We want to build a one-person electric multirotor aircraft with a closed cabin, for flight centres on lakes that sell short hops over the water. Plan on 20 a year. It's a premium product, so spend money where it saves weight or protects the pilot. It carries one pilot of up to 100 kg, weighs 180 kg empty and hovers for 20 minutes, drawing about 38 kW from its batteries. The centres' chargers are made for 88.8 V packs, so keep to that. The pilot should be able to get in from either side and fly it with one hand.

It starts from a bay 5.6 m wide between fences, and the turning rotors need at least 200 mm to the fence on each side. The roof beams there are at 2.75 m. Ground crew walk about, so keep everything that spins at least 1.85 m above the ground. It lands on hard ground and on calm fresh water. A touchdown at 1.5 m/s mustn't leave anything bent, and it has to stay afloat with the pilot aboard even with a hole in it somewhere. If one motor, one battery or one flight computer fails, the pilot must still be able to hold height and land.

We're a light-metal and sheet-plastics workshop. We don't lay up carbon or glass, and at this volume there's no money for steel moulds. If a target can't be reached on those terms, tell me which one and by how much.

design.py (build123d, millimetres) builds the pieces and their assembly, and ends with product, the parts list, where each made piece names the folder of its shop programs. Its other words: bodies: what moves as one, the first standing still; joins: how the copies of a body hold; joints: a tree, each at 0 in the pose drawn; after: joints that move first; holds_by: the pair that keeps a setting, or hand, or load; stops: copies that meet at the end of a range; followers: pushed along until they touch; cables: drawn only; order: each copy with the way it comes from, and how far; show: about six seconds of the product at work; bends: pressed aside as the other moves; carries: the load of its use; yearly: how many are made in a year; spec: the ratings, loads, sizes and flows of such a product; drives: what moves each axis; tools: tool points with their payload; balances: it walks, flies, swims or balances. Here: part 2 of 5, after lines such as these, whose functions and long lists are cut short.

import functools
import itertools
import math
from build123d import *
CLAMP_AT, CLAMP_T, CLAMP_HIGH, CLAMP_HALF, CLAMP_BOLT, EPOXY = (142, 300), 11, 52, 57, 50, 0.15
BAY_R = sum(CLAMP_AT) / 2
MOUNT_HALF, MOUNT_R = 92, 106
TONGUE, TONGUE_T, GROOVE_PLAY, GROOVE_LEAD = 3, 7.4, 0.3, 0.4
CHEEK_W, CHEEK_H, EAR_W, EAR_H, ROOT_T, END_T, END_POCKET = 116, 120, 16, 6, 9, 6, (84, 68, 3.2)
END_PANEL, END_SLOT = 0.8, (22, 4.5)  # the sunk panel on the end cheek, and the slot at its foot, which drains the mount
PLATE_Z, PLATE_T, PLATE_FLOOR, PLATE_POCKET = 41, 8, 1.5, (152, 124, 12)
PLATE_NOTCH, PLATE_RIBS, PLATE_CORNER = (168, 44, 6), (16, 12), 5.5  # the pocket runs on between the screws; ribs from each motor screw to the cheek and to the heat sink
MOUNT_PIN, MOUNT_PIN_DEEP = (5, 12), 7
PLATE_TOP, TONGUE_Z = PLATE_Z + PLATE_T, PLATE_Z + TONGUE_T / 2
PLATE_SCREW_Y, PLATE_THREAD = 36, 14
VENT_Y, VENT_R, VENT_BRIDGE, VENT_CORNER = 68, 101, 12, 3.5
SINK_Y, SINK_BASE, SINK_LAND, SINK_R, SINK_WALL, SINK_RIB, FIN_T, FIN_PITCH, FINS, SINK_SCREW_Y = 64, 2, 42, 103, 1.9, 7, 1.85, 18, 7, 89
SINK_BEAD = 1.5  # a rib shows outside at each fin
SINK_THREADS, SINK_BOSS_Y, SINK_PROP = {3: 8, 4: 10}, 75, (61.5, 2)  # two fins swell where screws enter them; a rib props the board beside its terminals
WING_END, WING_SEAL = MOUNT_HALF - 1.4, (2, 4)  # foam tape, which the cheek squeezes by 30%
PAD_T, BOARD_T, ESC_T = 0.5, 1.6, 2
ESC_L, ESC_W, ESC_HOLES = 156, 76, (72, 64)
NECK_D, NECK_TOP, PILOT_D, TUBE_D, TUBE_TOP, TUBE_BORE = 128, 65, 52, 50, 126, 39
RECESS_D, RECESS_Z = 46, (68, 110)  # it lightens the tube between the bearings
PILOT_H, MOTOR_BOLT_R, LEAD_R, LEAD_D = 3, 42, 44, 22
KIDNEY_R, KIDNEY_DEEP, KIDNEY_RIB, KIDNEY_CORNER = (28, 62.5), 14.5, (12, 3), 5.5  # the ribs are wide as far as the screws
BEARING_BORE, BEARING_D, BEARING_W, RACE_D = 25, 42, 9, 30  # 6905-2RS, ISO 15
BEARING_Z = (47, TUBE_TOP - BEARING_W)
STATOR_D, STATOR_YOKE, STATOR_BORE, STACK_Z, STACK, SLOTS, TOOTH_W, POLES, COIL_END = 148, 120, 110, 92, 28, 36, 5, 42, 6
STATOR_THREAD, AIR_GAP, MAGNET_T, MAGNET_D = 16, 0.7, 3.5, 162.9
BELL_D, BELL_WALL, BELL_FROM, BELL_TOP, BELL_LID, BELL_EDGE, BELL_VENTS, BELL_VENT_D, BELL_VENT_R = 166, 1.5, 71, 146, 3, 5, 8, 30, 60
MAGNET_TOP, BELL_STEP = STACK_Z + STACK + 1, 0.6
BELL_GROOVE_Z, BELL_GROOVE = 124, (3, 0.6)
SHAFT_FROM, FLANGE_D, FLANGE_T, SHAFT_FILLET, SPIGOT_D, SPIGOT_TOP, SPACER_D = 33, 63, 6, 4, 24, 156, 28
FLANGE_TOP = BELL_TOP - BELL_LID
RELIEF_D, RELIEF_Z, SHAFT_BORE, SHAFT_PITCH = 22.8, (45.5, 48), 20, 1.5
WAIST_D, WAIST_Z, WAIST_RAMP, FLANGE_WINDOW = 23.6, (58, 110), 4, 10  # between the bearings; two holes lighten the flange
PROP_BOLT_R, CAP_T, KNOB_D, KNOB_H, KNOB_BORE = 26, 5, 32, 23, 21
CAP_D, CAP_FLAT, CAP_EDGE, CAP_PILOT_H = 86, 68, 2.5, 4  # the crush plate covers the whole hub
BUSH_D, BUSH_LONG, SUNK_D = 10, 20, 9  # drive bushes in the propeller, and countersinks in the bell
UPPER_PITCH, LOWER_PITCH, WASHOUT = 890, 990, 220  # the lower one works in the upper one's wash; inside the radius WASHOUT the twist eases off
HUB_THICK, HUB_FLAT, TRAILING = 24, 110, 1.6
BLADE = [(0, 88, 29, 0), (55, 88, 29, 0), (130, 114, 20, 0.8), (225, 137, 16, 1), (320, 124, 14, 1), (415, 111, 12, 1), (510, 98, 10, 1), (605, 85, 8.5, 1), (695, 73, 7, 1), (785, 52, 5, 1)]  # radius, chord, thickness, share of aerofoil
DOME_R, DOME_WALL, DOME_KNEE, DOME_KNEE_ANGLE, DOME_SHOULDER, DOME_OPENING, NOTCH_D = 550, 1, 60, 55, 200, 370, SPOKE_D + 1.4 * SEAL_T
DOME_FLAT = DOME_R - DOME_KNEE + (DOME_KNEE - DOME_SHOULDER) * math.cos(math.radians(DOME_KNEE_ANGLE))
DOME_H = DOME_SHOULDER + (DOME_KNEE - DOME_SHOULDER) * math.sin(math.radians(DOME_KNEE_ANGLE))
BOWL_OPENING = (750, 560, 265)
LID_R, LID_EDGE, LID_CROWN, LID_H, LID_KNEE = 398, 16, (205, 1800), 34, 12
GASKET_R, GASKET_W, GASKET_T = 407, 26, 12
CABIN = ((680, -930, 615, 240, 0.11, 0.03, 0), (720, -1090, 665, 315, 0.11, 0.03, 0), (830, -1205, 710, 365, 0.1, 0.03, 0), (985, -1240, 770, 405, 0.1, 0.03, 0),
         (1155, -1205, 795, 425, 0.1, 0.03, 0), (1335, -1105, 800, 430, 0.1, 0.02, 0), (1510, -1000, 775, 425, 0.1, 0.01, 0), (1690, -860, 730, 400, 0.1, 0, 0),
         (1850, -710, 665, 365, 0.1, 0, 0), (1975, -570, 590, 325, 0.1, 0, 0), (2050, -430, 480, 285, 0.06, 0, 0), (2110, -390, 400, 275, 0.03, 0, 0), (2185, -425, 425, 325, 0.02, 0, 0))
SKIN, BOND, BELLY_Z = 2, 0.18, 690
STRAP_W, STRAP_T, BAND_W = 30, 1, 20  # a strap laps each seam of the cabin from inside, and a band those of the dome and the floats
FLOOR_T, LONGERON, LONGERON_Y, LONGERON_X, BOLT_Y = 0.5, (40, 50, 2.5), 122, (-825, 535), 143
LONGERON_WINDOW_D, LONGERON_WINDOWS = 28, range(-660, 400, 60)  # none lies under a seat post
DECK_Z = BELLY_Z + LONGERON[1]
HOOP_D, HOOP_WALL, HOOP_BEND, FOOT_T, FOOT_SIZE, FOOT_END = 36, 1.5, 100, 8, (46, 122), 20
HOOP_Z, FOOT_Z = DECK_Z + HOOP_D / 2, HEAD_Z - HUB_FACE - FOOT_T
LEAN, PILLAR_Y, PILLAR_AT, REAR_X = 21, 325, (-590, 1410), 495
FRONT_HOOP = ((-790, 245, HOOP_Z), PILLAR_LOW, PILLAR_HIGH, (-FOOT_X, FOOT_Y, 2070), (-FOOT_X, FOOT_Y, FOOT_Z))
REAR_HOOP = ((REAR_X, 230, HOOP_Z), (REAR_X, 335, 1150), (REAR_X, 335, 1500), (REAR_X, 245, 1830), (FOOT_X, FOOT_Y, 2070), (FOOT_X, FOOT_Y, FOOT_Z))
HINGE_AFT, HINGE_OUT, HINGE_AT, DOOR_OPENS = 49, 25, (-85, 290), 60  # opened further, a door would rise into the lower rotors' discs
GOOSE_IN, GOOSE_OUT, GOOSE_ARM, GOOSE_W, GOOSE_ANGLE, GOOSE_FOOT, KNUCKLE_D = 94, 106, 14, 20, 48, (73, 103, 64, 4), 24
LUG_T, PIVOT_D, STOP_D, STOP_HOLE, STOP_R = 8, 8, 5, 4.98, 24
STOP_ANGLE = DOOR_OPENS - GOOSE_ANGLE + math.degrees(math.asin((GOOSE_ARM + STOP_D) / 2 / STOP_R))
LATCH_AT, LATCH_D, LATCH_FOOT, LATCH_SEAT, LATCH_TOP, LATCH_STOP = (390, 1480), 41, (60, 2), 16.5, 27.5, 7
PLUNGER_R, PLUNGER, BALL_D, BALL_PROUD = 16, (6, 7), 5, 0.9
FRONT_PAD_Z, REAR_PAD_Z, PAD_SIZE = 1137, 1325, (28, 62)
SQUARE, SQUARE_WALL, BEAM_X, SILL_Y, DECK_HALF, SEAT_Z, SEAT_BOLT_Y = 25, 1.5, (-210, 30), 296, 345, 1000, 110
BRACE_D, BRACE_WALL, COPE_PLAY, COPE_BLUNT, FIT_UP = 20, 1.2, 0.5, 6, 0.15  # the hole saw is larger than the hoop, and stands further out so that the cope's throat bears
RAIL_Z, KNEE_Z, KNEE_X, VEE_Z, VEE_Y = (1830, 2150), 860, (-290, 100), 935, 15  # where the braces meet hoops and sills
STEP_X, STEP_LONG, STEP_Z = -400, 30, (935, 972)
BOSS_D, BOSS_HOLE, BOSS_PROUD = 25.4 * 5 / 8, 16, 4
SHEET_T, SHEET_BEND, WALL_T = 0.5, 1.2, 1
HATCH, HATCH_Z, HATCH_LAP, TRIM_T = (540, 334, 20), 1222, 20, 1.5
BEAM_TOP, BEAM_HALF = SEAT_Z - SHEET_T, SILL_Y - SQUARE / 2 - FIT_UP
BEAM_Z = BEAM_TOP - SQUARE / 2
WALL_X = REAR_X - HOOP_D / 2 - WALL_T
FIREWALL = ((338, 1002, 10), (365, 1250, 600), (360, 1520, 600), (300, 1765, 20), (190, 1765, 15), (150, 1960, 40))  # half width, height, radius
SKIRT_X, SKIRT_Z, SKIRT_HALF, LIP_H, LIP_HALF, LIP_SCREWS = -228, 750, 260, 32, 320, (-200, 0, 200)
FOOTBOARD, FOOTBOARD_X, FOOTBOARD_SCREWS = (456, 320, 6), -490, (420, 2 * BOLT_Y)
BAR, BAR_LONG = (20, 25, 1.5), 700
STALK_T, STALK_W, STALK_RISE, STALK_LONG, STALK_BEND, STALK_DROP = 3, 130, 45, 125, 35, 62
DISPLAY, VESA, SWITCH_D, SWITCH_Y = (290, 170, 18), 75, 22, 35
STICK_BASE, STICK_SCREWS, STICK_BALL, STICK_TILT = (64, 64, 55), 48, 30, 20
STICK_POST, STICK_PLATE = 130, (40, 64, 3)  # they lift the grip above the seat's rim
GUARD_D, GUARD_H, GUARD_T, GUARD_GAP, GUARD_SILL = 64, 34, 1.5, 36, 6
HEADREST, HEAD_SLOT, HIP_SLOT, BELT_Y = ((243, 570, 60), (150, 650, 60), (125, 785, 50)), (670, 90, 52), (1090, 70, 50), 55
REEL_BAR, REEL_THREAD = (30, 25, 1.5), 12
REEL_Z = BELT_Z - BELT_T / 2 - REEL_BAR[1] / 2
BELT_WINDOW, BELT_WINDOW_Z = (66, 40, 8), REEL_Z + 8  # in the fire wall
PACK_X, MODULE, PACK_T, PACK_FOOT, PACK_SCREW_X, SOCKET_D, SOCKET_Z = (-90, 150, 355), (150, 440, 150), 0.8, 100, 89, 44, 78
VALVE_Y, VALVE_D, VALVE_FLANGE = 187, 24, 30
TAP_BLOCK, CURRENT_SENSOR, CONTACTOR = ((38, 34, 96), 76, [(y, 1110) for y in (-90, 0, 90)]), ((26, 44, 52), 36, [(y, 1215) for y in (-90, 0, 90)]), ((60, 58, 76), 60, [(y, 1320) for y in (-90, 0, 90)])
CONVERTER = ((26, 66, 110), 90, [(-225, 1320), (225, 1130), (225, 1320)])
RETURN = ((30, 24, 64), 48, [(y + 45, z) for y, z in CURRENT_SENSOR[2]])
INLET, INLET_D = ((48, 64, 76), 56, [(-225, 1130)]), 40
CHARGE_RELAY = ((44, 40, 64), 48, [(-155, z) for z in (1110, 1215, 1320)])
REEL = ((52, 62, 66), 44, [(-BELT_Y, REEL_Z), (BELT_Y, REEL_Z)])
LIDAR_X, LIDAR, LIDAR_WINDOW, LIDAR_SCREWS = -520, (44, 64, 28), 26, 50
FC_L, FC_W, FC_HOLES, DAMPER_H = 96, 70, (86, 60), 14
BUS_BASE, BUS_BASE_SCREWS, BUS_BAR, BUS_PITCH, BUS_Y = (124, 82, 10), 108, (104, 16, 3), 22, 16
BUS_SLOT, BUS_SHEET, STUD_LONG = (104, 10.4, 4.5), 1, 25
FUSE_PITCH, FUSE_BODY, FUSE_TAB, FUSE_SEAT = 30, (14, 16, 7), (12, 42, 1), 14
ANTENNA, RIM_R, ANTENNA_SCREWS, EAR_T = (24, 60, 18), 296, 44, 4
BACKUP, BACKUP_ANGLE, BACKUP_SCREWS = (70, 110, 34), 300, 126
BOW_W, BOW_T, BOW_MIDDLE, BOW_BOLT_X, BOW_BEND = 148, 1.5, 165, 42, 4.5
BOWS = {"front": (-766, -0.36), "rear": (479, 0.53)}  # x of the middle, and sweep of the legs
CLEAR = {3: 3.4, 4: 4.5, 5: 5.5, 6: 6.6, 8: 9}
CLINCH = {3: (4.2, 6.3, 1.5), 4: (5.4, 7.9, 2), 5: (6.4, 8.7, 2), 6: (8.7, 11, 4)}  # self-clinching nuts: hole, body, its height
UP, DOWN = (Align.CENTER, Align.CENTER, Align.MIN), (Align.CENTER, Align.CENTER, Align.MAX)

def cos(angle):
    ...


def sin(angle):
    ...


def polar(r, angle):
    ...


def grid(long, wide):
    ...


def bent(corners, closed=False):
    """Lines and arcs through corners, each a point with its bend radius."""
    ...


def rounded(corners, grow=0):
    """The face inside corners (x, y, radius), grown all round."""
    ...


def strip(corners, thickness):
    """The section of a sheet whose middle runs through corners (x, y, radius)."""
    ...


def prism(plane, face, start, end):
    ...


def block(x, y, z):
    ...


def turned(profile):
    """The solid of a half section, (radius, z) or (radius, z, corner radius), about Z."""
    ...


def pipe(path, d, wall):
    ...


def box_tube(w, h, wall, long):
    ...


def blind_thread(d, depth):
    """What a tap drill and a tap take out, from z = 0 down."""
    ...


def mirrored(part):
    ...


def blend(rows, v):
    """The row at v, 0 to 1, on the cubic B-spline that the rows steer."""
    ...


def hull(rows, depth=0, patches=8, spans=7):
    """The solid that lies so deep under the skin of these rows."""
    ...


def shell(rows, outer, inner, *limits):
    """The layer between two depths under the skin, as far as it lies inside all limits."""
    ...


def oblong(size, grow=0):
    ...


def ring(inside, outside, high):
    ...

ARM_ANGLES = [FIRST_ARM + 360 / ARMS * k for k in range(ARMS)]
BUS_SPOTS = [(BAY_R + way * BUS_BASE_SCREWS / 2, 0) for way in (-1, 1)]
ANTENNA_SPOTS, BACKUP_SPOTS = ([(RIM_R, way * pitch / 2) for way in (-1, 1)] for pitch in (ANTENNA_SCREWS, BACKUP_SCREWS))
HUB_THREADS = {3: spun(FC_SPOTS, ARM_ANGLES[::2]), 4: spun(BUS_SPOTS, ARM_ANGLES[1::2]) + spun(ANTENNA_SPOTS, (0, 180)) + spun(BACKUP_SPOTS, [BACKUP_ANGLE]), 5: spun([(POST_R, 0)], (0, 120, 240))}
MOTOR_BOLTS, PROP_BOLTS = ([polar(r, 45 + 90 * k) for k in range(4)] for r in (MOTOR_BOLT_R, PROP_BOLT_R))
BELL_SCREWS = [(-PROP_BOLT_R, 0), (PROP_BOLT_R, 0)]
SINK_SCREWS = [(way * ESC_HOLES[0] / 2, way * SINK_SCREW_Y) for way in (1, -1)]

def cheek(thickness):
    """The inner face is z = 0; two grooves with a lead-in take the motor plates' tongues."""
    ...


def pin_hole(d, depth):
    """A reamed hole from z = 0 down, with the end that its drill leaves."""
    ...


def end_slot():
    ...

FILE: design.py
def make_end_cheek():
    with BuildPart() as p:
        add(cheek(END_T))
        with BuildSketch():
            RectangleRounded(*END_POCKET[:2], 8)
        extrude(amount=-END_POCKET[2], mode=Mode.SUBTRACT)
        with BuildSketch(Plane.XY.offset(-END_T)):
            RectangleRounded(*END_POCKET[:2], 8)
        extrude(amount=END_PANEL, mode=Mode.SUBTRACT)
        extrude(end_slot(), amount=-END_T, mode=Mode.SUBTRACT)
    return p.part


def vents():
    with BuildSketch() as s:
        Circle(VENT_R)
        Rectangle(2 * VENT_R, 2 * VENT_Y, mode=Mode.SUBTRACT)
        with Locations(*[(x, 0) for x, _ in SINK_SCREWS]):
            Rectangle(VENT_BRIDGE, 2 * VENT_R, mode=Mode.SUBTRACT)
        fillet(s.vertices(), VENT_CORNER)
    return s.sketch


def motor_plate_outline():
    with BuildSketch() as s:
        Circle(MOUNT_R)
        Rectangle(2 * (MOUNT_HALF + TONGUE), 2 * MOUNT_R + 2, mode=Mode.INTERSECT)
    return s.sketch


def plate_pocket():
    """It leaves the whole thickness under the motor's screws, and in ribs from them to the rim."""
    with BuildSketch() as s:
        RectangleRounded(*PLATE_POCKET)
        RectangleRounded(*PLATE_NOTCH)
        for x, y in MOTOR_BOLTS:
            corner = [(abs(x) - PLATE_RIBS[1] / 2, PLATE_NOTCH[1] / 2), (MOUNT_R, PLATE_NOTCH[1] / 2), (MOUNT_R, PLATE_NOTCH[1] / 2 + PLATE_RIBS[0]), (abs(x) + PLATE_RIBS[1] / 2, PLATE_NOTCH[1] / 2 + PLATE_RIBS[0]),
                      (abs(x) + PLATE_RIBS[1] / 2, MOUNT_R), (abs(x) - PLATE_RIBS[1] / 2, MOUNT_R)]
            add(rounded([(math.copysign(a, x), math.copysign(b, y), 0) for a, b in corner]), mode=Mode.SUBTRACT)
        fillet(s.vertices().filter_by(lambda v: abs(v.X) < PLATE_POCKET[0] / 2 - PLATE_POCKET[2] - 1 or abs(abs(v.Y) - PLATE_NOTCH[1] / 2 - PLATE_RIBS[0]) < 0.1), PLATE_CORNER)
    return s.sketch


MOUNT_PIN_AT = Plane((-MOUNT_HALF - TONGUE, 0, TONGUE_Z), z_dir=(-1, 0, 0)).location


def make_motor_plate():
    with BuildPart() as p:
        with BuildSketch(Plane.XY.offset(PLATE_Z)):
            add(motor_plate_outline())
            add(vents(), mode=Mode.SUBTRACT)
            for d, spots in ((PILOT_D, [(0, 0)]), (LEAD_D, [(LEAD_R, 0)]), (CLEAR[5], MOTOR_BOLTS), (CLEAR[4], SINK_SCREWS)):
                with Locations(*spots):
                    Circle(d / 2, mode=Mode.SUBTRACT)
        extrude(amount=PLATE_T)
        with BuildSketch(Plane.XY.offset(PLATE_Z)):
            add(plate_pocket())
        extrude(amount=PLATE_T - PLATE_FLOOR, mode=Mode.SUBTRACT)
        for way in (-1, 1):  # the tongues are milled to thickness, from the face that lies on the heat sinks
            add(block(sorted((way * (MOUNT_HALF - 1), way * MOUNT_R)), (-MOUNT_R, MOUNT_R), (PLATE_Z + TONGUE_T, PLATE_TOP)), mode=Mode.SUBTRACT)
        with Locations(*[Plane((x, y, TONGUE_Z), z_dir=(x, 0, 0)) for x, y in grid(2 * (MOUNT_HALF + TONGUE), 2 * PLATE_SCREW_Y)]):
            add(blind_thread(4, PLATE_THREAD), mode=Mode.SUBTRACT)
        with Locations(MOUNT_PIN_AT):
            add(pin_hole(MOUNT_PIN[0] - 0.02, MOUNT_PIN_DEEP + 0.5), mode=Mode.SUBTRACT)
    return p.part


def sink_section():
    with BuildSketch() as air:
        Circle(SINK_R - SINK_WALL)
        with Locations((0, VENT_Y)):
            Rectangle(2 * SINK_R, SINK_R, align=(Align.CENTER, Align.MIN), mode=Mode.INTERSECT)
        with GridLocations(FIN_PITCH, 0, FINS, 1):
            Rectangle(FIN_T, 2 * SINK_R, mode=Mode.SUBTRACT)
        for x, _ in SINK_SCREWS:
            with Locations((x, SINK_BOSS_Y - SINK_R), (x, SINK_SCREW_Y - SINK_RIB / 2)):
                Rectangle(SINK_RIB, SINK_R, align=(Align.CENTER, Align.MIN), mode=Mode.SUBTRACT)
        fillet(air.vertices(), 1)
    with BuildSketch() as wings:
        Circle(SINK_R)
        Circle(SINK_R - SINK_WALL, mode=Mode.SUBTRACT)
        Rectangle(2 * WING_END, VENT_Y, align=(Align.CENTER, Align.MIN), mode=Mode.INTERSECT)
    with BuildSketch() as s:
        Circle(SINK_R)
        with Locations((0, VENT_Y - SINK_BASE)):
            Rectangle(2 * SINK_R, SINK_R, align=(Align.CENTER, Align.MIN), mode=Mode.INTERSECT)
        with Locations((0, SINK_Y)):
            Rectangle(2 * SINK_LAND, VENT_Y - SINK_Y, align=(Align.CENTER, Align.MIN))
        with Locations((-SINK_PROP[0], SINK_Y), (SINK_PROP[0], SINK_Y)):
            Rectangle(SINK_PROP[1], VENT_Y - SINK_Y, align=(Align.CENTER, Align.MIN))
        add(wings.sketch)
        with Locations(*[(x, math.sqrt(SINK_R**2 - x * x)) for k in range(FINS) for x in [FIN_PITCH * (k - FINS // 2)]]):
            Circle(SINK_BEAD)
        add(air.sketch, mode=Mode.SUBTRACT)
    return s.sketch


SINK_HOLES = [(3, (x, SINK_Y, z), (0, -1, 0)) for x, z in grid(*ESC_HOLES)] + [(4, (x, SINK_SCREW_Y, math.copysign(PLATE_Z, x)), (0, 0, math.copysign(1, x))) for x, _ in SINK_SCREWS]


def make_heat_sink():
    """The black band of the mount: the rotors' wash runs down between its fins. Its wings reach the cheeks and shut the controllers' room; its ends are milled to length and bedded in sealant."""
    with BuildPart() as p:
        extrude(sink_section(), amount=PLATE_Z, both=True)
        for d, at, out in SINK_HOLES:
            with Locations(Plane(at, z_dir=out)):
                add(blind_thread(d, SINK_THREADS[d]), mode=Mode.SUBTRACT)
    return p.part


WING_Y = sum(math.sqrt(r * r - WING_END**2) for r in (SINK_R, SINK_R - SINK_WALL)) / 2


def make_wing_seal():
    return block((0, WING_SEAL[0]), (-WING_SEAL[1] / 2, WING_SEAL[1] / 2), (-PLATE_Z, PLATE_Z))


def pierced_plate(size, d, spots, corner=3):
    with BuildPart() as p:
        with BuildSketch():
            RectangleRounded(*size[:2], corner)
            with Locations(*spots):
                Circle(d / 2, mode=Mode.SUBTRACT)
        extrude(amount=size[2])
    return p.part


def make_thermal_pad():
    """It lies on the heat sink's land and props; the board's pins stand in its windows."""
    with BuildPart() as p:
        add(pierced_plate((2 * SINK_PROP[0] + SINK_PROP[1], ESC_W, PAD_T), CLEAR[3], grid(*ESC_HOLES)))
        window = SINK_PROP[0] - SINK_PROP[1] / 2 - SINK_LAND - 1
        with BuildSketch(), GridLocations(2 * SINK_LAND + window, 0, 2, 1):
            RectangleRounded(window, ESC_W - 8, 3)
        extrude(amount=PAD_T, mode=Mode.SUBTRACT)
    return p.part


def make_motor_controller():
    return pierced_plate((ESC_L, ESC_W, ESC_T), 3.2, grid(*ESC_HOLES))


# ================================================================ motor and propeller
LEAD_IN = 0.5
SEAT_R, JOURNAL_R, SHOULDER_R = BEARING_D / 2 - 0.012, BEARING_BORE / 2 + 0.004, TUBE_BORE / 2
CARRIER_FOOT = PLATE_TOP - PILOT_H
CARRIER_LOWER = [(PILOT_D / 2 - 0.03 - LEAD_IN, CARRIER_FOOT), (PILOT_D / 2 - 0.03, CARRIER_FOOT + LEAD_IN), (PILOT_D / 2 - 0.03, PLATE_TOP), (NECK_D / 2, PLATE_TOP)]
CARRIER_UPPER = [(TUBE_D / 2 - 0.02 - LEAD_IN, TUBE_TOP), (TUBE_D / 2 - 0.02, TUBE_TOP - LEAD_IN), (TUBE_D / 2 - 0.02, NECK_TOP), (NECK_D / 2 - 1, NECK_TOP), (NECK_D / 2, NECK_TOP - 1)]
LOWER_SEAT = [(SEAT_R + LEAD_IN, CARRIER_FOOT), (SEAT_R, CARRIER_FOOT + LEAD_IN), (SEAT_R, BEARING_Z[0] + BEARING_W), (SHOULDER_R, BEARING_Z[0] + BEARING_W)]
UPPER_SEAT = [(SEAT_R + LEAD_IN, TUBE_TOP), (SEAT_R, TUBE_TOP - LEAD_IN), (SEAT_R, BEARING_Z[1]), (SHOULDER_R, BEARING_Z[1])]
BELL_OUTSIDE = [(BELL_D / 2 - 2 * BELL_EDGE, BELL_TOP), (BELL_D / 2, BELL_TOP, BELL_EDGE), (BELL_D / 2, BELL_FROM)]
BELL_INSIDE = [(BELL_D / 2 - BELL_WALL + LEAD_IN, BELL_FROM), (BELL_D / 2 - BELL_WALL, BELL_FROM + LEAD_IN), (BELL_D / 2 - BELL_WALL, MAGNET_TOP), (BELL_D / 2 - BELL_WALL - BELL_STEP, MAGNET_TOP),
               (BELL_D / 2 - BELL_WALL - BELL_STEP, FLANGE_TOP, 3), (SPIGOT_D / 2 + LEAD_IN, FLANGE_TOP), (SPIGOT_D / 2, FLANGE_TOP + LEAD_IN), (SPIGOT_D / 2, BELL_TOP)]
FLANGE_FOOT = FLANGE_TOP - FLANGE_T
SHAFT_THREAD = [(BEARING_BORE / 2 - 1.1, SHAFT_FROM), (BEARING_BORE / 2, SHAFT_FROM + 1.1), (BEARING_BORE / 2, RELIEF_Z[1])]
SHAFT_WAIST = [(JOURNAL_R, WAIST_Z[0]), (WAIST_D / 2, WAIST_Z[0] + WAIST_RAMP, 10), (WAIST_D / 2, WAIST_Z[1] - WAIST_RAMP, 10), (JOURNAL_R, WAIST_Z[1])]
SHAFT_LOWER = [*SHAFT_THREAD, (JOURNAL_R, RELIEF_Z[1]), *SHAFT_WAIST, (JOURNAL_R, FLANGE_FOOT, SHAFT_FILLET), (FLANGE_D / 2, FLANGE_FOOT)]
FLANGE_WINDOWS = [(0, way * (FLANGE_D / 2 - FLANGE_WINDOW / 2 - 2)) for way in (-1, 1)]
RING_LAND = BEARING_BORE / 2 + SHAFT_FILLET + 0.5
RING_OUTSIDE = [(RACE_D / 2 - 0.5, TUBE_TOP), (RACE_D / 2 - 0.5, TUBE_TOP + 1.5), (RING_LAND + 2, FLANGE_FOOT - 6), (RING_LAND + 2, FLANGE_FOOT)]
RING_INSIDE = [(RING_LAND, FLANGE_FOOT), (BEARING_BORE / 2 + 0.1, FLANGE_FOOT - SHAFT_FILLET - 0.5), (BEARING_BORE / 2 + 0.1, TUBE_TOP)]
SHAFT_UPPER = [(SPIGOT_D / 2 - 1, SPIGOT_TOP), (SPIGOT_D / 2 - 0.02, SPIGOT_TOP - 1), (SPIGOT_D / 2 - 0.02, FLANGE_TOP), (FLANGE_D / 2, FLANGE_TOP)]
CAP_OUTSIDE = [(0, CAP_T + KNOB_H), (KNOB_D / 2, CAP_T + KNOB_H, 12), (KNOB_D / 2, CAP_T, 1), (CAP_FLAT / 2, CAP_T), (CAP_D / 2, CAP_EDGE, 1), (CAP_D / 2, 0)]
CAP_PILOT = [(SPIGOT_D / 2 - 0.1 - LEAD_IN, -CAP_PILOT_H), (SPIGOT_D / 2 - 0.1, LEAD_IN - CAP_PILOT_H), (SPIGOT_D / 2 - 0.1, 0), (CAP_D / 2, 0)]
KNOB_HOLLOW = KNOB_H - CAP_PILOT_H


def kidneys():
    with BuildSketch() as s:
        Circle(KIDNEY_R[1])
        Circle(KIDNEY_R[0], mode=Mode.SUBTRACT)
        for angle in (45, -45):
            SlotCenterToCenter(2 * MOTOR_BOLT_R, KIDNEY_RIB[0], rotation=angle, mode=Mode.SUBTRACT)
            Rectangle(NECK_D, KIDNEY_RIB[1], rotation=angle, mode=Mode.SUBTRACT)
        fillet(s.vertices().filter_by(lambda v: abs(math.hypot(v.X, v.Y) - MOTOR_BOLT_R) > 1), KIDNEY_CORNER)
    return s.sketch


def make_stator_carrier():
    """Seats for two 6905 C3 bearings, 42 P7; the shaft's nut traps both against their shoulders, hot or cold."""
    with BuildPart() as p:
        add(turned([*CARRIER_LOWER, *CARRIER_UPPER[::-1], *UPPER_SEAT, *LOWER_SEAT[::-1]]))
        with Locations((0, 0, RECESS_Z[0])):
            Cylinder(RECESS_D / 2, RECESS_Z[1] - RECESS_Z[0], align=UP, mode=Mode.SUBTRACT)
        with BuildSketch(Plane.XY.offset(PLATE_TOP)):
            add(kidneys())
        extrude(amount=KIDNEY_DEEP, mode=Mode.SUBTRACT)
        for d, spots in ((LEAD_D, [(LEAD_R, 0)]), (CLEAR[5], MOTOR_BOLTS)):
            with Locations(*spots):
                Hole(d / 2, 2 * TUBE_TOP)
    return p.part


def make_stator_core():
    """The laminations on their spider."""
    with BuildPart() as p:
        with BuildSketch(Plane.XY.offset(STACK_Z)):
            Circle(STATOR_YOKE / 2)
            with PolarLocations(STATOR_YOKE / 2 - 1, SLOTS):
                Rectangle((STATOR_D - STATOR_YOKE) / 2, TOOTH_W, align=(Align.MIN, Align.CENTER))
            with PolarLocations(STATOR_D / 2 - 0.2, SLOTS):
                Rectangle(1.6, 2 * TOOTH_W, align=(Align.MAX, Align.CENTER))
            Circle(STATOR_BORE / 2, mode=Mode.SUBTRACT)
            for angle in (45, -45):
                Rectangle(STATOR_BORE + 2, 4, rotation=angle)
            Circle(TUBE_D / 2 + 3)
        extrude(amount=STACK)
        with BuildSketch(Plane.XY.offset(NECK_TOP)):
            for angle in (45, -45):
                SlotCenterToCenter(2 * MOTOR_BOLT_R, 11, rotation=angle)
            Circle(TUBE_D / 2 + 3)
        extrude(amount=STACK_Z - NECK_TOP)
        Hole(TUBE_D / 2, 2 * TUBE_TOP)
        with Locations(*[(*spot, NECK_TOP) for spot in MOTOR_BOLTS]):
            Cylinder(2.5, STATOR_THREAD, align=UP, mode=Mode.SUBTRACT)
    return p.part


def make_stator_winding():
    inner, outer = STATOR_YOKE / 2 + 0.5, STATOR_D / 2 - 2.5
    with BuildPart() as p:
        add(turned([(inner, STACK_Z - COIL_END, 3), (outer, STACK_Z - COIL_END, 3), (outer, STACK_Z + STACK + COIL_END, 3), (inner, STACK_Z + STACK + COIL_END, 3)]))
        with Locations((0, 0, STACK_Z)), PolarLocations((inner + outer) / 2, SLOTS):
            Box(outer - inner + 2, TOOTH_W, STACK, align=UP, mode=Mode.SUBTRACT)
    return p.part


def make_magnet_ring():
    face = STATOR_D / 2 + AIR_GAP
    with BuildPart() as p:
        with BuildSketch(Plane.XY.offset(MAGNET_TOP)):
            Circle(MAGNET_D / 2)
            Circle(face + MAGNET_T, mode=Mode.SUBTRACT)
            with PolarLocations(face, POLES):
                Rectangle(MAGNET_T + 0.5, 9.5, align=(Align.MIN, Align.CENTER))
        extrude(amount=-STACK - 2)
    return p.part


def make_bell():
    with BuildPart() as p:
        add(turned([*BELL_OUTSIDE, *BELL_INSIDE]))
        with Locations((0, 0, BELL_GROOVE_Z)):
            add(ring(BELL_D - 2 * BELL_GROOVE[1], BELL_D + 2, BELL_GROOVE[0]), mode=Mode.SUBTRACT)
        with PolarLocations(BELL_VENT_R, BELL_VENTS, 180 / BELL_VENTS):
            Hole(BELL_VENT_D / 2, 2 * BELL_TOP)
        with Locations(*PROP_BOLTS):
            Hole(CLEAR[6] / 2, 2 * BELL_TOP)
        with Locations(*[(*spot, BELL_TOP) for spot in BELL_SCREWS]):  # they keep the bell on its shaft while the propeller is off
            CounterSinkHole(CLEAR[4] / 2, SUNK_D / 2, 2 * BELL_LID, 90)
    return p.part


def make_rotor_shaft():
    """25 k5 for the bearings, M25 x 1.5 for the nut; tempered to 32 HRC and ground. It has no step where it bends most.
    The rigid rotor's 90 N m at 20 m/s of air speed make 99 MPa there, and 200 at the pressed bearing's edge; the steel endures 380."""
    with BuildPart() as p:
        add(turned([(SHAFT_BORE / 2, SHAFT_FROM), *SHAFT_LOWER, *SHAFT_UPPER[::-1], (SHAFT_BORE / 2, SPIGOT_TOP)]))
        with Locations((0, 0, RELIEF_Z[0])):
            add(ring(RELIEF_D, RACE_D, RELIEF_Z[1] - RELIEF_Z[0]), mode=Mode.SUBTRACT)
        for d, spots in ((6, PROP_BOLTS), (4, BELL_SCREWS), (FLANGE_WINDOW, FLANGE_WINDOWS)):
            with Locations(*spots):
                Hole(d / 2, 2 * BELL_TOP)
    return p.part


def make_shoulder_ring():
    """It bridges the shaft's fillet, from the flange to the upper bearing's inner ring."""
    return turned([*RING_OUTSIDE, *RING_INSIDE])


SPACER_LONG = BEARING_Z[1] - BEARING_Z[0] - BEARING_W


def make_bearing_spacer():
    return ring(BEARING_BORE + 0.2, SPACER_D, SPACER_LONG)


def make_propeller_cap():
    """The crush plate. Four screws of 3 kN squeeze the wood with 2.7 MPa, which drives it by friction (100 N m) and keeps it seated under the hub moment; their disc springs follow it as it dries."""
    with BuildPart() as p:
        add(turned([*CAP_OUTSIDE, *CAP_PILOT[-2::-1], (KNOB_BORE / 2, -CAP_PILOT_H), (KNOB_BORE / 2, KNOB_HOLLOW), (0, KNOB_HOLLOW)]))
        with Locations(*PROP_BOLTS):
            Hole(CLEAR[6] / 2)
    return p.part


def make_drive_bush():
    """Four are bonded into each propeller to line the screws' holes. They end 2 short of each face, so that the whole clamp lies on the wood."""
    return ring(CLEAR[6], BUSH_D, BUSH_LONG)


def blade_section(pitch, r, chord, thick, grown):
    """An aerofoil; toward the hub it loses its twist and fills out."""
    rise = grown * pitch / (2 * math.pi * math.hypot(r, WASHOUT))
    wide, high = chord / math.hypot(1, rise), thick * math.hypot(1, rise)
    lead, crest, trail, full = -(0.5 - 0.12 * grown) * wide, -0.06 * grown * wide, (0.5 + 0.12 * grown) * wide, 0.8 - 0.25 * grown
    edges = []
    for z in ((0.5 + 0.25 * grown) * high, -(0.5 - 0.25 * grown) * high):
        tail = full * z * (1 - grown) + math.copysign(TRAILING, z) * grown
        for points in ([(lead, 0), (lead, full * z), (crest + full * (lead - crest), z), (crest, z)], [(crest, z), (crest + (full - 0.15 * grown) * (trail - crest), z), (trail, tail), (trail, 0)]):
            edges.append(Edge.make_bezier(*[Vector(r, y, h - rise * y) for y, h in points]))
    return Wire(edges)


def blade_loft(pitch, stations=37):
    return Solid.make_loft([blade_section(pitch, *blend(BLADE, k / (stations - 1))) for k in range(stations)])


def hub_flat(grow=0):
    """What is planed off one side of the hub, as seen along the chord."""
    z = HUB_THICK / 2
    return rounded([(-HUB_FLAT - 120, z + 60, 0), (-HUB_FLAT, z, 100), (HUB_FLAT, z, 100), (HUB_FLAT + 120, z + 60, 0)], grow)


def propeller(pitch):
    """It turns clockwise, seen from above. Carved from laminated wood, sealed and balanced, as the shop lays no carbon."""
    with BuildPart() as p:
        with PolarLocations(0, 2):
            add(blade_loft(pitch))
        for side in (Plane.XZ, Plane.XZ.rotated((180, 0, 0))):
            add(prism(side, hub_flat(), -100, 100), mode=Mode.SUBTRACT)
        Hole(SPIGOT_D / 2 + 0.05, HUB_THICK)
        with Locations(*PROP_BOLTS):
            Hole(BUSH_D / 2 + 0.05, HUB_THICK)
    return p.part


def make_upper_propeller():
    return propeller(UPPER_PITCH)


def make_lower_propeller():
    return mirrored(propeller(LOWER_PITCH))


# ================================================================ dome and lid
def dome_body(depth):
    """From the rim's plane up, so deep under the surface."""
    knee, shoulder = Vector(DOME_R - DOME_KNEE, 0), Vector(DOME_FLAT, DOME_H - DOME_SHOULDER)
    with BuildPart() as p:
        with BuildSketch(Plane.XZ):
            with BuildLine():
                rim = CenterArc(knee, DOME_KNEE - depth, 0, DOME_KNEE_ANGLE)
                top = CenterArc(shoulder, DOME_SHOULDER - depth, DOME_KNEE_ANGLE, 90 - DOME_KNEE_ANGLE)
                Polyline(top @ 1, (0, DOME_H - depth), (0, 0), rim @ 0)
            make_face()
        revolve(axis=Axis.Z)
    return p.part


def dome_half(opening):
    with BuildPart() as p:
        add(dome_body(0))
        add(dome_body(DOME_WALL), mode=Mode.SUBTRACT)
        split(bisect_by=Plane.XY.offset(BOND / 2))
        add(prism(Plane.XY, opening, 0, 2 * DOME_H), mode=Mode.SUBTRACT)
        for angle in ARM_ANGLES[:3]:
            Cylinder(NOTCH_D / 2, 3 * DOME_R, rotation=(90, 90 + angle, 0), mode=Mode.SUBTRACT)
    return p.part


def dome_opening():
    return Face(Wire.make_circle(DOME_OPENING))


def bowl_opening():
    return oblong(BOWL_OPENING)


def make_dome():
    return dome_half(dome_opening())


def make_bowl():
    return dome_half(bowl_opening())


BAND_ARC = 49


def make_dome_band():
    """One between each two spokes: it is bonded into the bowl, and the dome is located and bonded on it."""
    with BuildPart() as p:
        with BuildSketch(Plane.XZ), Locations((DOME_R - DOME_KNEE, 0)):
            Circle(DOME_KNEE - DOME_WALL - BOND / 2)
            Circle(DOME_KNEE - DOME_WALL - BOND / 2 - STRAP_T, mode=Mode.SUBTRACT)
            Rectangle(DOME_KNEE, BAND_W, align=(Align.MIN, Align.CENTER), mode=Mode.INTERSECT)
        revolve(axis=Axis.Z, revolution_arc=BAND_ARC)
    return p.part


def lid_body(depth):
    profile = rounded([(-50, -20, 0), (LID_R + 5, -20, 0), (LID_R - 4, LID_EDGE, LID_KNEE), (LID_CROWN[0], LID_H, LID_CROWN[1]), (-50, LID_H, 0)], -depth)
    with BuildPart() as p:
        with BuildSketch(Plane.XZ):
            add(profile)
            Rectangle(2 * LID_R, 2 * LID_H, align=Align.MIN, mode=Mode.INTERSECT)
        revolve(axis=Axis.Z)
    return p.part


def make_lid():
    with BuildPart() as p:
        add(lid_body(0))
        add(lid_body(DOME_WALL), mode=Mode.SUBTRACT)
        with Locations(*HUB_THREADS[5]):
            Hole(CLEAR[5] / 2, 2 * LID_H)
    return p.part


def make_lid_gasket():
    return ring(2 * (GASKET_R - GASKET_W), 2 * GASKET_R, GASKET_T)


# ================================================================ electrics on the hub
def pillar(d, outside, high, sides=0):
    """A spacer with a stud below and a tapped hole above."""
    with BuildPart() as p:
        with BuildSketch():
            RegularPolygon(outside / 2, sides, major_radius=False) if sides else Circle(outside / 2)
        extrude(amount=high)
        Cylinder(d / 2, 6, align=DOWN)
        with Locations((0, 0, high)):
            Cylinder(d / 2, 2.2 * d, align=DOWN, mode=Mode.SUBTRACT)
    return p.part


def make_flight_computer():
    return pierced_plate((FC_L, FC_W, BOARD_T), 3.2, grid(*FC_HOLES))


BUS_STUDS = [BUS_PITCH * k for k in (0, -2, -1, 1, 2)]  # the feeder's, then one for each controller
FUSE_Y = BUS_Y + FUSE_PITCH
BAR_SPOTS, FUSE_SPOTS = [(x, y) for y in (-BUS_Y, BUS_Y) for x in BUS_STUDS], [(x, FUSE_Y) for x in BUS_STUDS[1:]]


BASE_HOLES, BUS_ROWS = [(x - BAY_R, y) for x, y in BUS_SPOTS], (-BUS_Y, BUS_Y, FUSE_Y)


def bus_outline():
    return Pos(0, FUSE_PITCH / 2) * oblong((*BUS_BASE[:2], 8))


def bus_slots():
    with BuildSketch() as s, Locations(*[(0, y) for y in BUS_ROWS]):
        SlotOverall(*BUS_SLOT[:2])
    return s.sketch


def make_bus_base():
    """Its slots keep the studs' heads from turning. Each lug is clamped between two steel nuts, so that no plastic lies in a joint."""
    with BuildPart() as p:
        with BuildSketch():
            add(bus_outline())
            add(holes([(CLEAR[4], BASE_HOLES), (CLEAR[6], BAR_SPOTS + FUSE_SPOTS)]), mode=Mode.SUBTRACT)
        extrude(amount=BUS_BASE[2])
        extrude(bus_slots(), amount=BUS_SLOT[2], mode=Mode.SUBTRACT)
    return p.part


def make_bus_insulator():
    """It parts the studs' heads from the hub plate."""
    with BuildPart() as p:
        with BuildSketch():
            add(bus_outline())
            add(holes([(CLEAR[4], BASE_HOLES)]), mode=Mode.SUBTRACT)
        extrude(amount=-BUS_SHEET)
    return p.part


def make_bus_bar():
    return pierced_plate(BUS_BAR, CLEAR[6], [(x, 0) for x in BUS_STUDS])


def make_branch_fuse():
    with BuildPart() as p:
        add(pierced_plate(FUSE_TAB, CLEAR[6], [(0, -FUSE_PITCH / 2), (0, FUSE_PITCH / 2)]))
        Box(*FUSE_BODY, align=UP)
    return p.part


def case(size, d, spots, deep=10, corner=4):
    """A bought unit that stands on z = 0, with tapped holes in its foot."""
    with BuildPart() as p:
        with BuildSketch():
            RectangleRounded(*size[:2], corner)
        extrude(amount=size[2])
        chamfer(p.edges().group_by(Axis.Z)[-1], corner / 2)
        with Locations(*spots):
            Cylinder(d / 2, deep, align=UP, mode=Mode.SUBTRACT)
    return p.part


def make_antenna():
    with BuildPart() as p:
        add(pierced_plate((*ANTENNA[:2], EAR_T), CLEAR[4], [(0, y) for _, y in ANTENNA_SPOTS]))
        Cylinder(ANTENNA[0] / 2 - 1, ANTENNA[2], align=UP)
    return p.part


def make_backup_battery():
    with BuildPart() as p:
        Box(*BACKUP, align=UP)
        fillet(p.edges().filter_by(Axis.Y), 6)
        add(pierced_plate((ANTENNA[0], BACKUP_SCREWS + 16, EAR_T), CLEAR[4], [(0, y) for _, y in BACKUP_SPOTS]))
    return p.part


# ================================================================ cabin frame
# The frame is welded in a jig, then solution treated and aged as one, to T6 (240 MPa). Its worst tube bears 88 MPa in a 1.8 g pull-up and 99 under 1 kN sideways at the hub; it begins to yield under a 9 g jerk on the belts.
PILLAR = Plane((PILLAR_AT[0], 0, PILLAR_AT[1]), x_dir=(cos(LEAN), 0, -sin(LEAN)), z_dir=(sin(LEAN), 0, cos(LEAN)))
BOW_BOLTS = [(x + a, b) for x, _ in BOWS.values() for a, b in grid(2 * BOW_BOLT_X, 2 * BOLT_Y)]

PACK_BOLTS, FOOTBOARD_SPOTS = grid(2 * PACK_SCREW_X, 2 * BOLT_Y), [(FOOTBOARD_X + x, y) for x, y in grid(*FOOTBOARD_SCREWS)]
LIDAR_SPOTS = [(0, way * LIDAR_SCREWS / 2) for way in (-1, 1)]
SEAT_BOLTS = [(x, y) for x in BEAM_X for y in (-SEAT_BOLT_Y, SEAT_BOLT_Y)]
STICK_SPOTS, ANCHORS = [(0, way * STICK_SCREWS / 2) for way in (-1, 1)], [(BEAM_X[1], way * SILL_Y) for way in (-1, 1)]
PANEL_SCREWS = [(y, z + way * pitch / 2) for _, pitch, places in (TAP_BLOCK, CURRENT_SENSOR, CONTACTOR, CONVERTER, RETURN, INLET, CHARGE_RELAY) for y, z in places for way in (-1, 1)]
REEL_SCREWS, VALVE_SPOTS = [(y + way * REEL[1] / 2, z) for y, z in REEL[2] for way in (-1, 1)], [(x, VALVE_Y) for x in PACK_X]
LIP_SPOTS = [(y, SEAT_Z + LIP_H / 2 + 2) for y in LIP_SCREWS]
HATCH_SPOTS = [spot for way in (-1, 1) for spot in [(way * (HATCH[0] + HATCH_LAP) / 2, HATCH_Z), *((y, HATCH_Z + way * (HATCH[1] + HATCH_LAP) / 2) for y in LIP_SCREWS)]]
# Holes of a longeron, (x, diameter), in its lower and its upper flange; the upper ones take clinch nuts
LONGERON_HOLES = ([(x, CLEAR[8]) for x, y in BOW_BOLTS if y > 0], [(at + x, CLINCH[6][0]) for at in PACK_X for x, y in PACK_BOLTS if y > 0] + [(x, CLINCH[5][0]) for x, y in FOOTBOARD_SPOTS if y > 0])


def holes(groups):
    """Circles, from (diameter, places)."""
    return Sketch([Pos(*spot) * Face(Wire.make_circle(d / 2)) for d, spots in groups for spot in spots])


def make_floor_pan():
    """It is sealed to the skin all round, and at its bolts and the lidar's window: afloat, the belly is a hull."""
    belly = Pos(0, 0, -BELLY_Z) * section(hull(CABIN), Plane.XY.offset(BELLY_Z))
    with BuildPart() as p:
        with BuildSketch():
            add(belly)
            add(holes([(CLEAR[8], BOW_BOLTS), (LIDAR_WINDOW, [(LIDAR_X, 0)]), (CLEAR[3], [(LIDAR_X, y) for _, y in LIDAR_SPOTS])]), mode=Mode.SUBTRACT)
            add(holes([(VALVE_D, VALVE_SPOTS)]), mode=Mode.SUBTRACT)
        extrude(amount=-FLOOR_T)
    return p.part


@functools.cache
def make_starboard_longeron():
    wide, high, wall = LONGERON
    with BuildPart() as p:
        add(block(LONGERON_X, (0, wide), (0, high)))
        add(block(LONGERON_X, (wall, wide), (wall, high - wall)), mode=Mode.SUBTRACT)
        for z, row in zip((0, high), LONGERON_HOLES):
            for x, d in row:
                with Locations((x, BOLT_Y - LONGERON_Y, z)):
                    Cylinder(d / 2, 4 * wall, mode=Mode.SUBTRACT)
        with Locations(*[(x, 0, high / 2) for x in LONGERON_WINDOWS]):
            Cylinder(LONGERON_WINDOW_D / 2, 4 * wall, rotation=(90, 0, 0), mode=Mode.SUBTRACT)
    return p.part


def make_port_longeron():
    return mirrored(make_starboard_longeron())


def hoop_path(half):
    points = [(x, -y, z) for x, y, z in half[::-1]] + list(half)
    return bent([(point, HOOP_BEND * (0 < k < len(points) - 1)) for k, point in enumerate(points)])


def make_front_hoop():
    return pipe(hoop_path(FRONT_HOOP), HOOP_D, HOOP_WALL)


def make_rear_hoop():
    return pipe(hoop_path(REAR_HOOP), HOOP_D, HOOP_WALL)


FOOT_NUTS = [(0, -CLAMP_BOLT), (0, CLAMP_BOLT)]


def make_hoop_foot():
    """The middle hole vents the hoop. The outer ones are drilled in the hub's jig after welding, and hold captive nuts."""
    with BuildPart() as p:
        with BuildSketch():
            half = [(FOOT_SIZE[0] / 2, -HOOP_D / 3, 20), (FOOT_SIZE[0] / 2, HOOP_D / 3, 20), (FOOT_END / 2, FOOT_SIZE[1] / 2, 8), (-FOOT_END / 2, FOOT_SIZE[1] / 2, 8)]
            add(rounded([*half, *((-x, -y, r) for x, y, r in half)]))
            add(holes([(CLINCH[6][0], FOOT_NUTS), (CLEAR[6], [(0, 0)])]), mode=Mode.SUBTRACT)
        extrude(amount=FOOT_T)
    return p.part


def on_hoop(half, z):
    """The axis of a hoop's starboard leg, at a height."""
    low, high = next((Vector(a), Vector(b)) for a, b in zip(half, half[1:]) if a[2] <= z < b[2])
    return Axis(low + (high - low) * ((z - low.Z) / (high.Z - low.Z)), high - low)


def cope(axis):
    """What is cut from a tube's end so that it lies on a hoop."""
    return Plane(axis.position, z_dir=axis.direction) * Cylinder((HOOP_D + COPE_PLAY) / 2, 300, mode=Mode.PRIVATE)


# Each starboard brace runs between two seats: the axis of a hoop, or a plane under the sill
SILL_UNDER = [Plane((x, SILL_Y, BEAM_TOP - SQUARE)) for x in KNEE_X]
BRACES = {"roof rail": (on_hoop(FRONT_HOOP, RAIL_Z[0]), on_hoop(REAR_HOOP, RAIL_Z[1])), "front knee": (on_hoop(FRONT_HOOP, KNEE_Z), SILL_UNDER[0]), "rear knee": (on_hoop(REAR_HOOP, KNEE_Z), SILL_UNDER[1]),
          **{f"{which} vee": (on_hoop(half, VEE_Z), Axis((half[0][0], VEE_Y, HOOP_Z), (0, 1, 0))) for which, half in (("front", FRONT_HOOP), ("rear", REAR_HOOP))}}


def brace_frame(name):
    """The plane of a brace, whose x runs along it and whose z is square to its second seat's axis or normal; its seats in that plane; and how far along it is sawn."""
    first, second = BRACES[name]
    flat = isinstance(second, Plane)
    run = (second.origin if flat else second.position) - first.position
    plane = Plane(first.position, x_dir=run, z_dir=run.cross(second.z_dir if flat else second.direction))
    end = run.length + BRACE_D / 2 * math.hypot(run.X, run.Y) / run.Z + 1 if flat else run.length
    return plane, [Plane(plane.location.inverse() * seat.location) if isinstance(seat, Plane) else seat.located(Pos(way * FIT_UP, 0) * plane.location.inverse()) for seat, way in ((first, -1), (second, 1))], math.ceil(end)


@functools.cache
def brace(name):
    _, seats, long = brace_frame(name)
    with BuildPart() as p:
        with BuildSketch(Plane.YZ):
            Circle(BRACE_D / 2)
            Circle(BRACE_D / 2 - BRACE_WALL, mode=Mode.SUBTRACT)
        extrude(amount=long)
        for seat in seats:
            split(bisect_by=seat, keep=Keep.BOTTOM) if isinstance(seat, Plane) else add(cope(seat), mode=Mode.SUBTRACT)
    return p.part


def make_starboard_roof_rail():
    """It runs above the door, from the front pillar to under the hub's rear foot, and makes a triangle of the roof."""
    return brace("roof rail")


def make_port_roof_rail():
    return mirrored(brace("roof rail"))


def make_starboard_front_knee():
    return brace("front knee")


def make_port_front_knee():
    return mirrored(brace("front knee"))


def make_starboard_rear_knee():
    return brace("rear knee")


def make_port_rear_knee():
    return mirrored(brace("rear knee"))


def make_front_vee():
    """Two stiffen the foot of each hoop sideways."""
    return brace("front vee")


def make_rear_vee():
    return brace("rear vee")


def boss_holes(spots):
    """The seat's and the belt's bolts go from above into bosses that stand under the top wall."""
    with BuildPart(mode=Mode.PRIVATE) as p, Locations(*spots):
        Cylinder(CLEAR[8] / 2, SQUARE, align=UP)
        Cylinder(BOSS_HOLE / 2, SQUARE, align=DOWN)
    return p.part


SILL_SEATS = [on_hoop(half, BEAM_Z).located(Pos(way * FIT_UP, -SILL_Y, -BEAM_Z)) for half, way in ((FRONT_HOOP, -1), (REAR_HOOP, 1))]
SILL_X = (round(SILL_SEATS[0].position.X) + COPE_BLUNT, REAR_X - COPE_BLUNT)


@functools.cache
def make_starboard_sill():
    """It ties the hoops under the door, and carries the seat beams' ends and the lap belt."""
    with BuildPart() as p:
        add(Pos(sum(SILL_X) / 2, 0) * Rot(0, 90, 0) * box_tube(SQUARE, SQUARE, SQUARE_WALL, SILL_X[1] - SILL_X[0]))
        add([*map(cope, SILL_SEATS), boss_holes([(BEAM_X[1], 0)])], mode=Mode.SUBTRACT)
    return p.part


def make_port_sill():
    return mirrored(make_starboard_sill())


REEL_SEAT = on_hoop(REAR_HOOP, REEL_Z).located(Pos(-REAR_X, FIT_UP, -REEL_Z))
REEL_SEATS, REEL_HALF = [REEL_SEAT, REEL_SEAT.located(Rot(0, 0, 180))], round(REEL_SEAT.position.Y) - COPE_BLUNT


def make_reel_bar():
    """The shoulder belts lie on it, and their reels bear on its back."""
    with BuildPart() as p:
        add(box_tube(*REEL_BAR, 2 * REEL_HALF), rotation=(90, 0, 0))
        add([*map(cope, REEL_SEATS), prism(Plane.YZ, holes([(CLEAR[4], [(y, 0) for y, _ in REEL_SCREWS])]), -REEL_BAR[0], REEL_BAR[0])], mode=Mode.SUBTRACT)
    return p.part


POST_LONG, BOSS_LONG = BEAM_TOP - SQUARE - DECK_Z, SQUARE - SQUARE_WALL + BOSS_PROUD


def make_seat_post():
    return box_tube(SQUARE, SQUARE, SQUARE_WALL, POST_LONG)


def make_seat_beam():
    with BuildPart() as p:
        add(box_tube(SQUARE, SQUARE, SQUARE_WALL, 2 * BEAM_HALF), rotation=(90, 0, 0))
        add(boss_holes([(0, -SEAT_BOLT_Y), (0, SEAT_BOLT_Y)]), mode=Mode.SUBTRACT)
    return p.part


def make_beam_boss():
    return ring(8, BOSS_D, BOSS_LONG)


def make_stick_post():
    return box_tube(SQUARE, SQUARE, SQUARE_WALL, STICK_POST)


def make_stick_plate():
    """The middle hole vents the post."""
    return pierced_plate(STICK_PLATE, CLEAR[5], [*STICK_SPOTS, (0, 0)], 6)


def make_crossbar():
    return box_tube(*BAR, BAR_LONG)


def make_firewall():
    """x is the cabin's y, and y its height. The belts' windows reach down to the foot of the reel bar, so that a belt bears on the bar alone, however it slopes."""
    with BuildPart() as p:
        with BuildSketch():
            add(rounded([*FIREWALL, *((-y, z, r) for y, z, r in FIREWALL[::-1])]))
            add(Pos(0, HATCH_Z) * oblong(HATCH), mode=Mode.SUBTRACT)
            add(holes([(CLINCH[5][0], LIP_SPOTS + HATCH_SPOTS)]), mode=Mode.SUBTRACT)
            with Locations((-BELT_Y, BELT_WINDOW_Z), (BELT_Y, BELT_WINDOW_Z)):
                add(oblong(BELT_WINDOW), mode=Mode.SUBTRACT)
        extrude(amount=WALL_T)
    return p.part


def wall_trim(opening):
    with BuildPart() as p:
        add(prism(Plane.XY, oblong(opening), 0, WALL_T))
        add(prism(Plane.XY, oblong(opening, 3), WALL_T, WALL_T + TRIM_T))
        add(prism(Plane.XY, oblong(opening, -TRIM_T), -1, 5), mode=Mode.SUBTRACT)
    return p.part


def make_equipment_panel():
    """It shuts the fire wall's hatch. With the seat out and the packs unplugged, it comes 200 forward on its cables' service loops, with the contactors and relays on its back."""
    with BuildPart() as p:
        with BuildSketch():
            add(Pos(0, HATCH_Z) * oblong(HATCH, HATCH_LAP))
            add(holes([(CLEAR[4], PANEL_SCREWS), (CLEAR[5], HATCH_SPOTS), (INLET_D + 1, INLET[2])]), mode=Mode.SUBTRACT)
        extrude(amount=-WALL_T)
    return p.part


DECK_LINE = [(SKIRT_X, SKIRT_Z, 0), (SKIRT_X, SEAT_Z - SHEET_T / 2, SHEET_BEND + SHEET_T / 2), (WALL_X - SHEET_T / 2, SEAT_Z - SHEET_T / 2, SHEET_BEND + SHEET_T / 2), (WALL_X - SHEET_T / 2, SEAT_Z + LIP_H, 0)]


def make_deck():
    """It covers the battery bay. With the seat out it lifts off past the stick, and the packs lift out after it."""
    with BuildPart() as p:
        add(prism(Plane.XZ, strip(DECK_LINE, SHEET_T), -DECK_HALF, DECK_HALF))
        for way in (-1, 1):
            add(block((SKIRT_X - 5, BEAM_X[0] + 2 * SQUARE), sorted((way * SKIRT_HALF, way * DECK_HALF)), (SKIRT_Z, SEAT_Z)), mode=Mode.SUBTRACT)
            add(prism(Plane.XY, rounded([(x, way * y, 0) for x, y in ((250, DECK_HALF), (WALL_X - 40, LIP_HALF), (REAR_X, LIP_HALF), (REAR_X, DECK_HALF))]), SEAT_Z - 5, SEAT_Z + 50), mode=Mode.SUBTRACT)
        add(prism(Plane.XY, holes([(CLEAR[8], SEAT_BOLTS + ANCHORS)]), SEAT_Z - 5, SEAT_Z + 5), mode=Mode.SUBTRACT)
        add(prism(Plane.YZ, holes([(CLEAR[5], LIP_SPOTS)]), WALL_X - 5, WALL_X + 5), mode=Mode.SUBTRACT)
    return p.part


def make_footboard():
    return pierced_plate(FOOTBOARD, CLEAR[5], grid(*FOOTBOARD_SCREWS), 30)


STALK_RADIUS = 3 * STALK_T
STALK_LINE = [(STALK_T / 2, -STALK_DROP, 0), (STALK_T / 2, STALK_RISE, STALK_RADIUS + STALK_T / 2), (STALK_T / 2 - STALK_LONG * sin(STALK_BEND), STALK_RISE + STALK_LONG * cos(STALK_BEND), 0)]
STALK = PILLAR.location * Pos(-HOOP_D / 2, 0, 0)
DISPLAY_PLANE = Pos(STALK_T / 2, 0, STALK_RISE) * Rot(0, -STALK_BEND, 0) * Pos(STALK_T / 2, 0, STALK_LONG - 12 - VESA / 2) * Plane.YZ.location
SWITCH_SPOTS = [(y, 23 - STALK_DROP) for y in (-SWITCH_Y, SWITCH_Y)]


def make_display_stalk():
    """Holes to VESA 75, and two for 22 mm panel switches."""
    with BuildPart() as p:
        add(prism(Plane.XZ, strip(STALK_LINE, STALK_T), -STALK_W / 2, STALK_W / 2))
        add(prism(Plane(DISPLAY_PLANE), holes([(CLEAR[4], grid(VESA, VESA))]), -5, 5), mode=Mode.SUBTRACT)
        add(prism(Plane.YZ, holes([(SWITCH_D + 0.4, SWITCH_SPOTS)]), -5, 5), mode=Mode.SUBTRACT)
    return p.part


def make_display():
    with BuildPart() as p:
        add(case(DISPLAY, 4, grid(VESA, VESA), corner=8))
        with Locations((0, 0, DISPLAY[2])):
            Box(DISPLAY[0] - 24, DISPLAY[1] - 24, 1, align=DOWN, mode=Mode.SUBTRACT)
    return p.part


def make_key_switch():
    with BuildPart() as p:
        add(turned([(0, -40), (SWITCH_D / 2, -40), (SWITCH_D / 2, 0), (15, 0), (15, 8, 2), (0, 8)]))
        with BuildSketch(Plane.YZ), Locations((0, 20)):
            RectangleRounded(22, 26, 6)
        extrude(amount=1.5, both=True)
    return p.part


def make_stop_guard():
    """It stands higher than the button, so that a knee or an elbow can't press it. Thumb and finger reach through its two gaps to reset it."""
    r = GUARD_D / 2
    with BuildPart() as p:
        add(turned([(SWITCH_D / 2 + 0.2, 0), (r, 0, 3), (r, GUARD_H), (r - GUARD_T, GUARD_H), (r - GUARD_T, GUARD_T, 3 - GUARD_T), (SWITCH_D / 2 + 0.2, GUARD_T)]))
        with BuildSketch(Plane.XZ), Locations((0, GUARD_SILL + GUARD_H)):
            RectangleRounded(GUARD_GAP, 2 * GUARD_H, 8)
        extrude(amount=GUARD_D, both=True, mode=Mode.SUBTRACT)
    return p.part


def make_stop_button():
    return turned([(0, -40), (SWITCH_D / 2, -40), (SWITCH_D / 2, 0), (15, 0), (15, 8), (9, 8), (9, 15), (20, 15), (20, 26, 7), (0, 28)])


# ================================================================ what ties the skin and the doors to the frame; port side, mirrored for starboard
HINGES = [PILLAR.location * Pos(HINGE_AFT, -PILLAR_Y - HINGE_OUT, along) for along in HINGE_AT]
PILLAR_SPOT, STOP_SPOT = (-HINGE_AFT, HINGE_OUT), polar(STOP_R, -STOP_ANGLE)
LINING = SKIN + BOND
PAD_AXES = {"front": PILLAR.location * Pos(0, -PILLAR_Y, (FRONT_PAD_Z - PILLAR_AT[1]) / cos(LEAN)), "rear": Pos(REAR_X, -REAR_HOOP[1][1], REAR_PAD_Z)}


@functools.cache
def skin_pad(which):
    with BuildPart() as p:
        add(block((-PAD_SIZE[0] / 2, PAD_SIZE[0] / 2), (-150, -9), (-PAD_SIZE[1] / 2, PAD_SIZE[1] / 2)))
        add(PAD_AXES[which].inverse() * hull(CABIN, LINING), mode=Mode.INTERSECT)
        Cylinder(HOOP_D / 2 + 0.1, 2 * PAD_SIZE[1], mode=Mode.SUBTRACT)
    return p.part


def make_port_front_pad():
    return skin_pad("front")


def make_port_rear_pad():
    return skin_pad("rear")


def make_starboard_front_pad():
    return mirrored(skin_pad("front"))


def make_starboard_rear_pad():
    return mirrored(skin_pad("rear"))


STEP_AT = Pos(STEP_X, -SILL_Y, BEAM_Z)


@functools.cache
def make_port_sill_pad():
    """It forks round the sill and props the skin under the door, where the pilot gets in."""
    low, high, fork = STEP_Z[0] - BEAM_Z, STEP_Z[1] - BEAM_Z, SQUARE / 2 + 9
    with BuildPart() as p:
        with BuildSketch(Plane.YZ):
            add(rounded([(SQUARE / 2, fork, 2), (-fork, fork, 6), (-80, high, 0), (-150, high, 0), (-150, low, 0), (-70, low, 0), (-fork, -fork, 6), (SQUARE / 2, -fork, 2)]))
            Rectangle(SQUARE + 0.2, SQUARE + 0.2, mode=Mode.SUBTRACT)
            add(rounded([(-25, 9, 3), (-76, high - 6, 3), (-70, low + 9, 3), (-25, -15, 3)]), mode=Mode.SUBTRACT)
        extrude(amount=STEP_LONG / 2, both=True)
        add(STEP_AT.inverse() * hull(CABIN, LINING), mode=Mode.INTERSECT)
    return p.part


def make_starboard_sill_pad():
    return mirrored(make_port_sill_pad())


def make_hinge_lug():
    with BuildPart() as p:
        with BuildSketch():
            with BuildLine():
                Polyline((PILLAR_SPOT[0] - 7, PILLAR_SPOT[1] - 12), (-4, -13), (STOP_SPOT[0] + 2, STOP_SPOT[1] - 9), (STOP_SPOT[0] + 11, STOP_SPOT[1] + 2), (6, 13), (PILLAR_SPOT[0] + 6, PILLAR_SPOT[1] + 12), close=True)
            make_face()
            fillet(vertices().filter_by(lambda v: v.X > -10), 6)
            add(holes([(HOOP_D + 0.2, [PILLAR_SPOT]), (6, [(0, 0)]), (STOP_HOLE, [STOP_SPOT])]), mode=Mode.SUBTRACT)
        extrude(amount=LUG_T / 2, both=True)
    return p.part


@functools.cache
def gooseneck(k):
    """It swings the door out past its jamb, and keeps the pivot inside the cabin."""
    here, middle = HINGES[k].inverse(), (GOOSE_IN + GOOSE_OUT) / 2
    start, end, long, thick = GOOSE_FOOT
    with BuildPart() as p:
        with BuildSketch():
            SlotArc(Edge.make_circle(middle, start_angle=-70, end_angle=GOOSE_ANGLE), GOOSE_OUT - GOOSE_IN)
            Rectangle(middle, GOOSE_ARM, GOOSE_ANGLE, (Align.MIN, Align.CENTER))
            Circle(KNUCKLE_D / 2)
            Circle(PIVOT_D / 2 + 0.1, mode=Mode.SUBTRACT)
        extrude(amount=GOOSE_W)
        add(here * hull(CABIN, LINING + thick / 2), mode=Mode.INTERSECT)
        add(here * shell(CABIN, LINING, LINING + thick, HINGES[k] * block((start, end), (-150, 0), ((GOOSE_W - long) / 2, (GOOSE_W + long) / 2))))
    return p.part


def make_port_lower_hinge():
    return gooseneck(0)


def make_port_upper_hinge():
    return gooseneck(1)


def make_starboard_lower_hinge():
    return mirrored(gooseneck(0))


def make_starboard_upper_hinge():
    return mirrored(gooseneck(1))


def make_hinge_screw():
    """ISO 7379; z = 0 is the shoulder."""
    return turned([(0, -11), (3, -11), (3, 0), (PIVOT_D / 2, 0), (PIVOT_D / 2, GOOSE_W + 0.25), (6.5, GOOSE_W + 0.25), (6.5, GOOSE_W + 5.75), (2, GOOSE_W + 5.75), (2, GOOSE_W + 2.5), (0, GOOSE_W + 2.5)])


WASHER, WASHER_GAP = (12.2, 18, 1.5), 1.3  # the rubber washer is squeezed by 13%: it seals the spindle and draws the lever onto its boss
TURN_TOP, LATCH_PIN_Z, BALL_Z = 0.2, (LATCH_SEAT + LATCH_TOP) / 2, LATCH_SEAT + BALL_D / 2 - BALL_PROUD
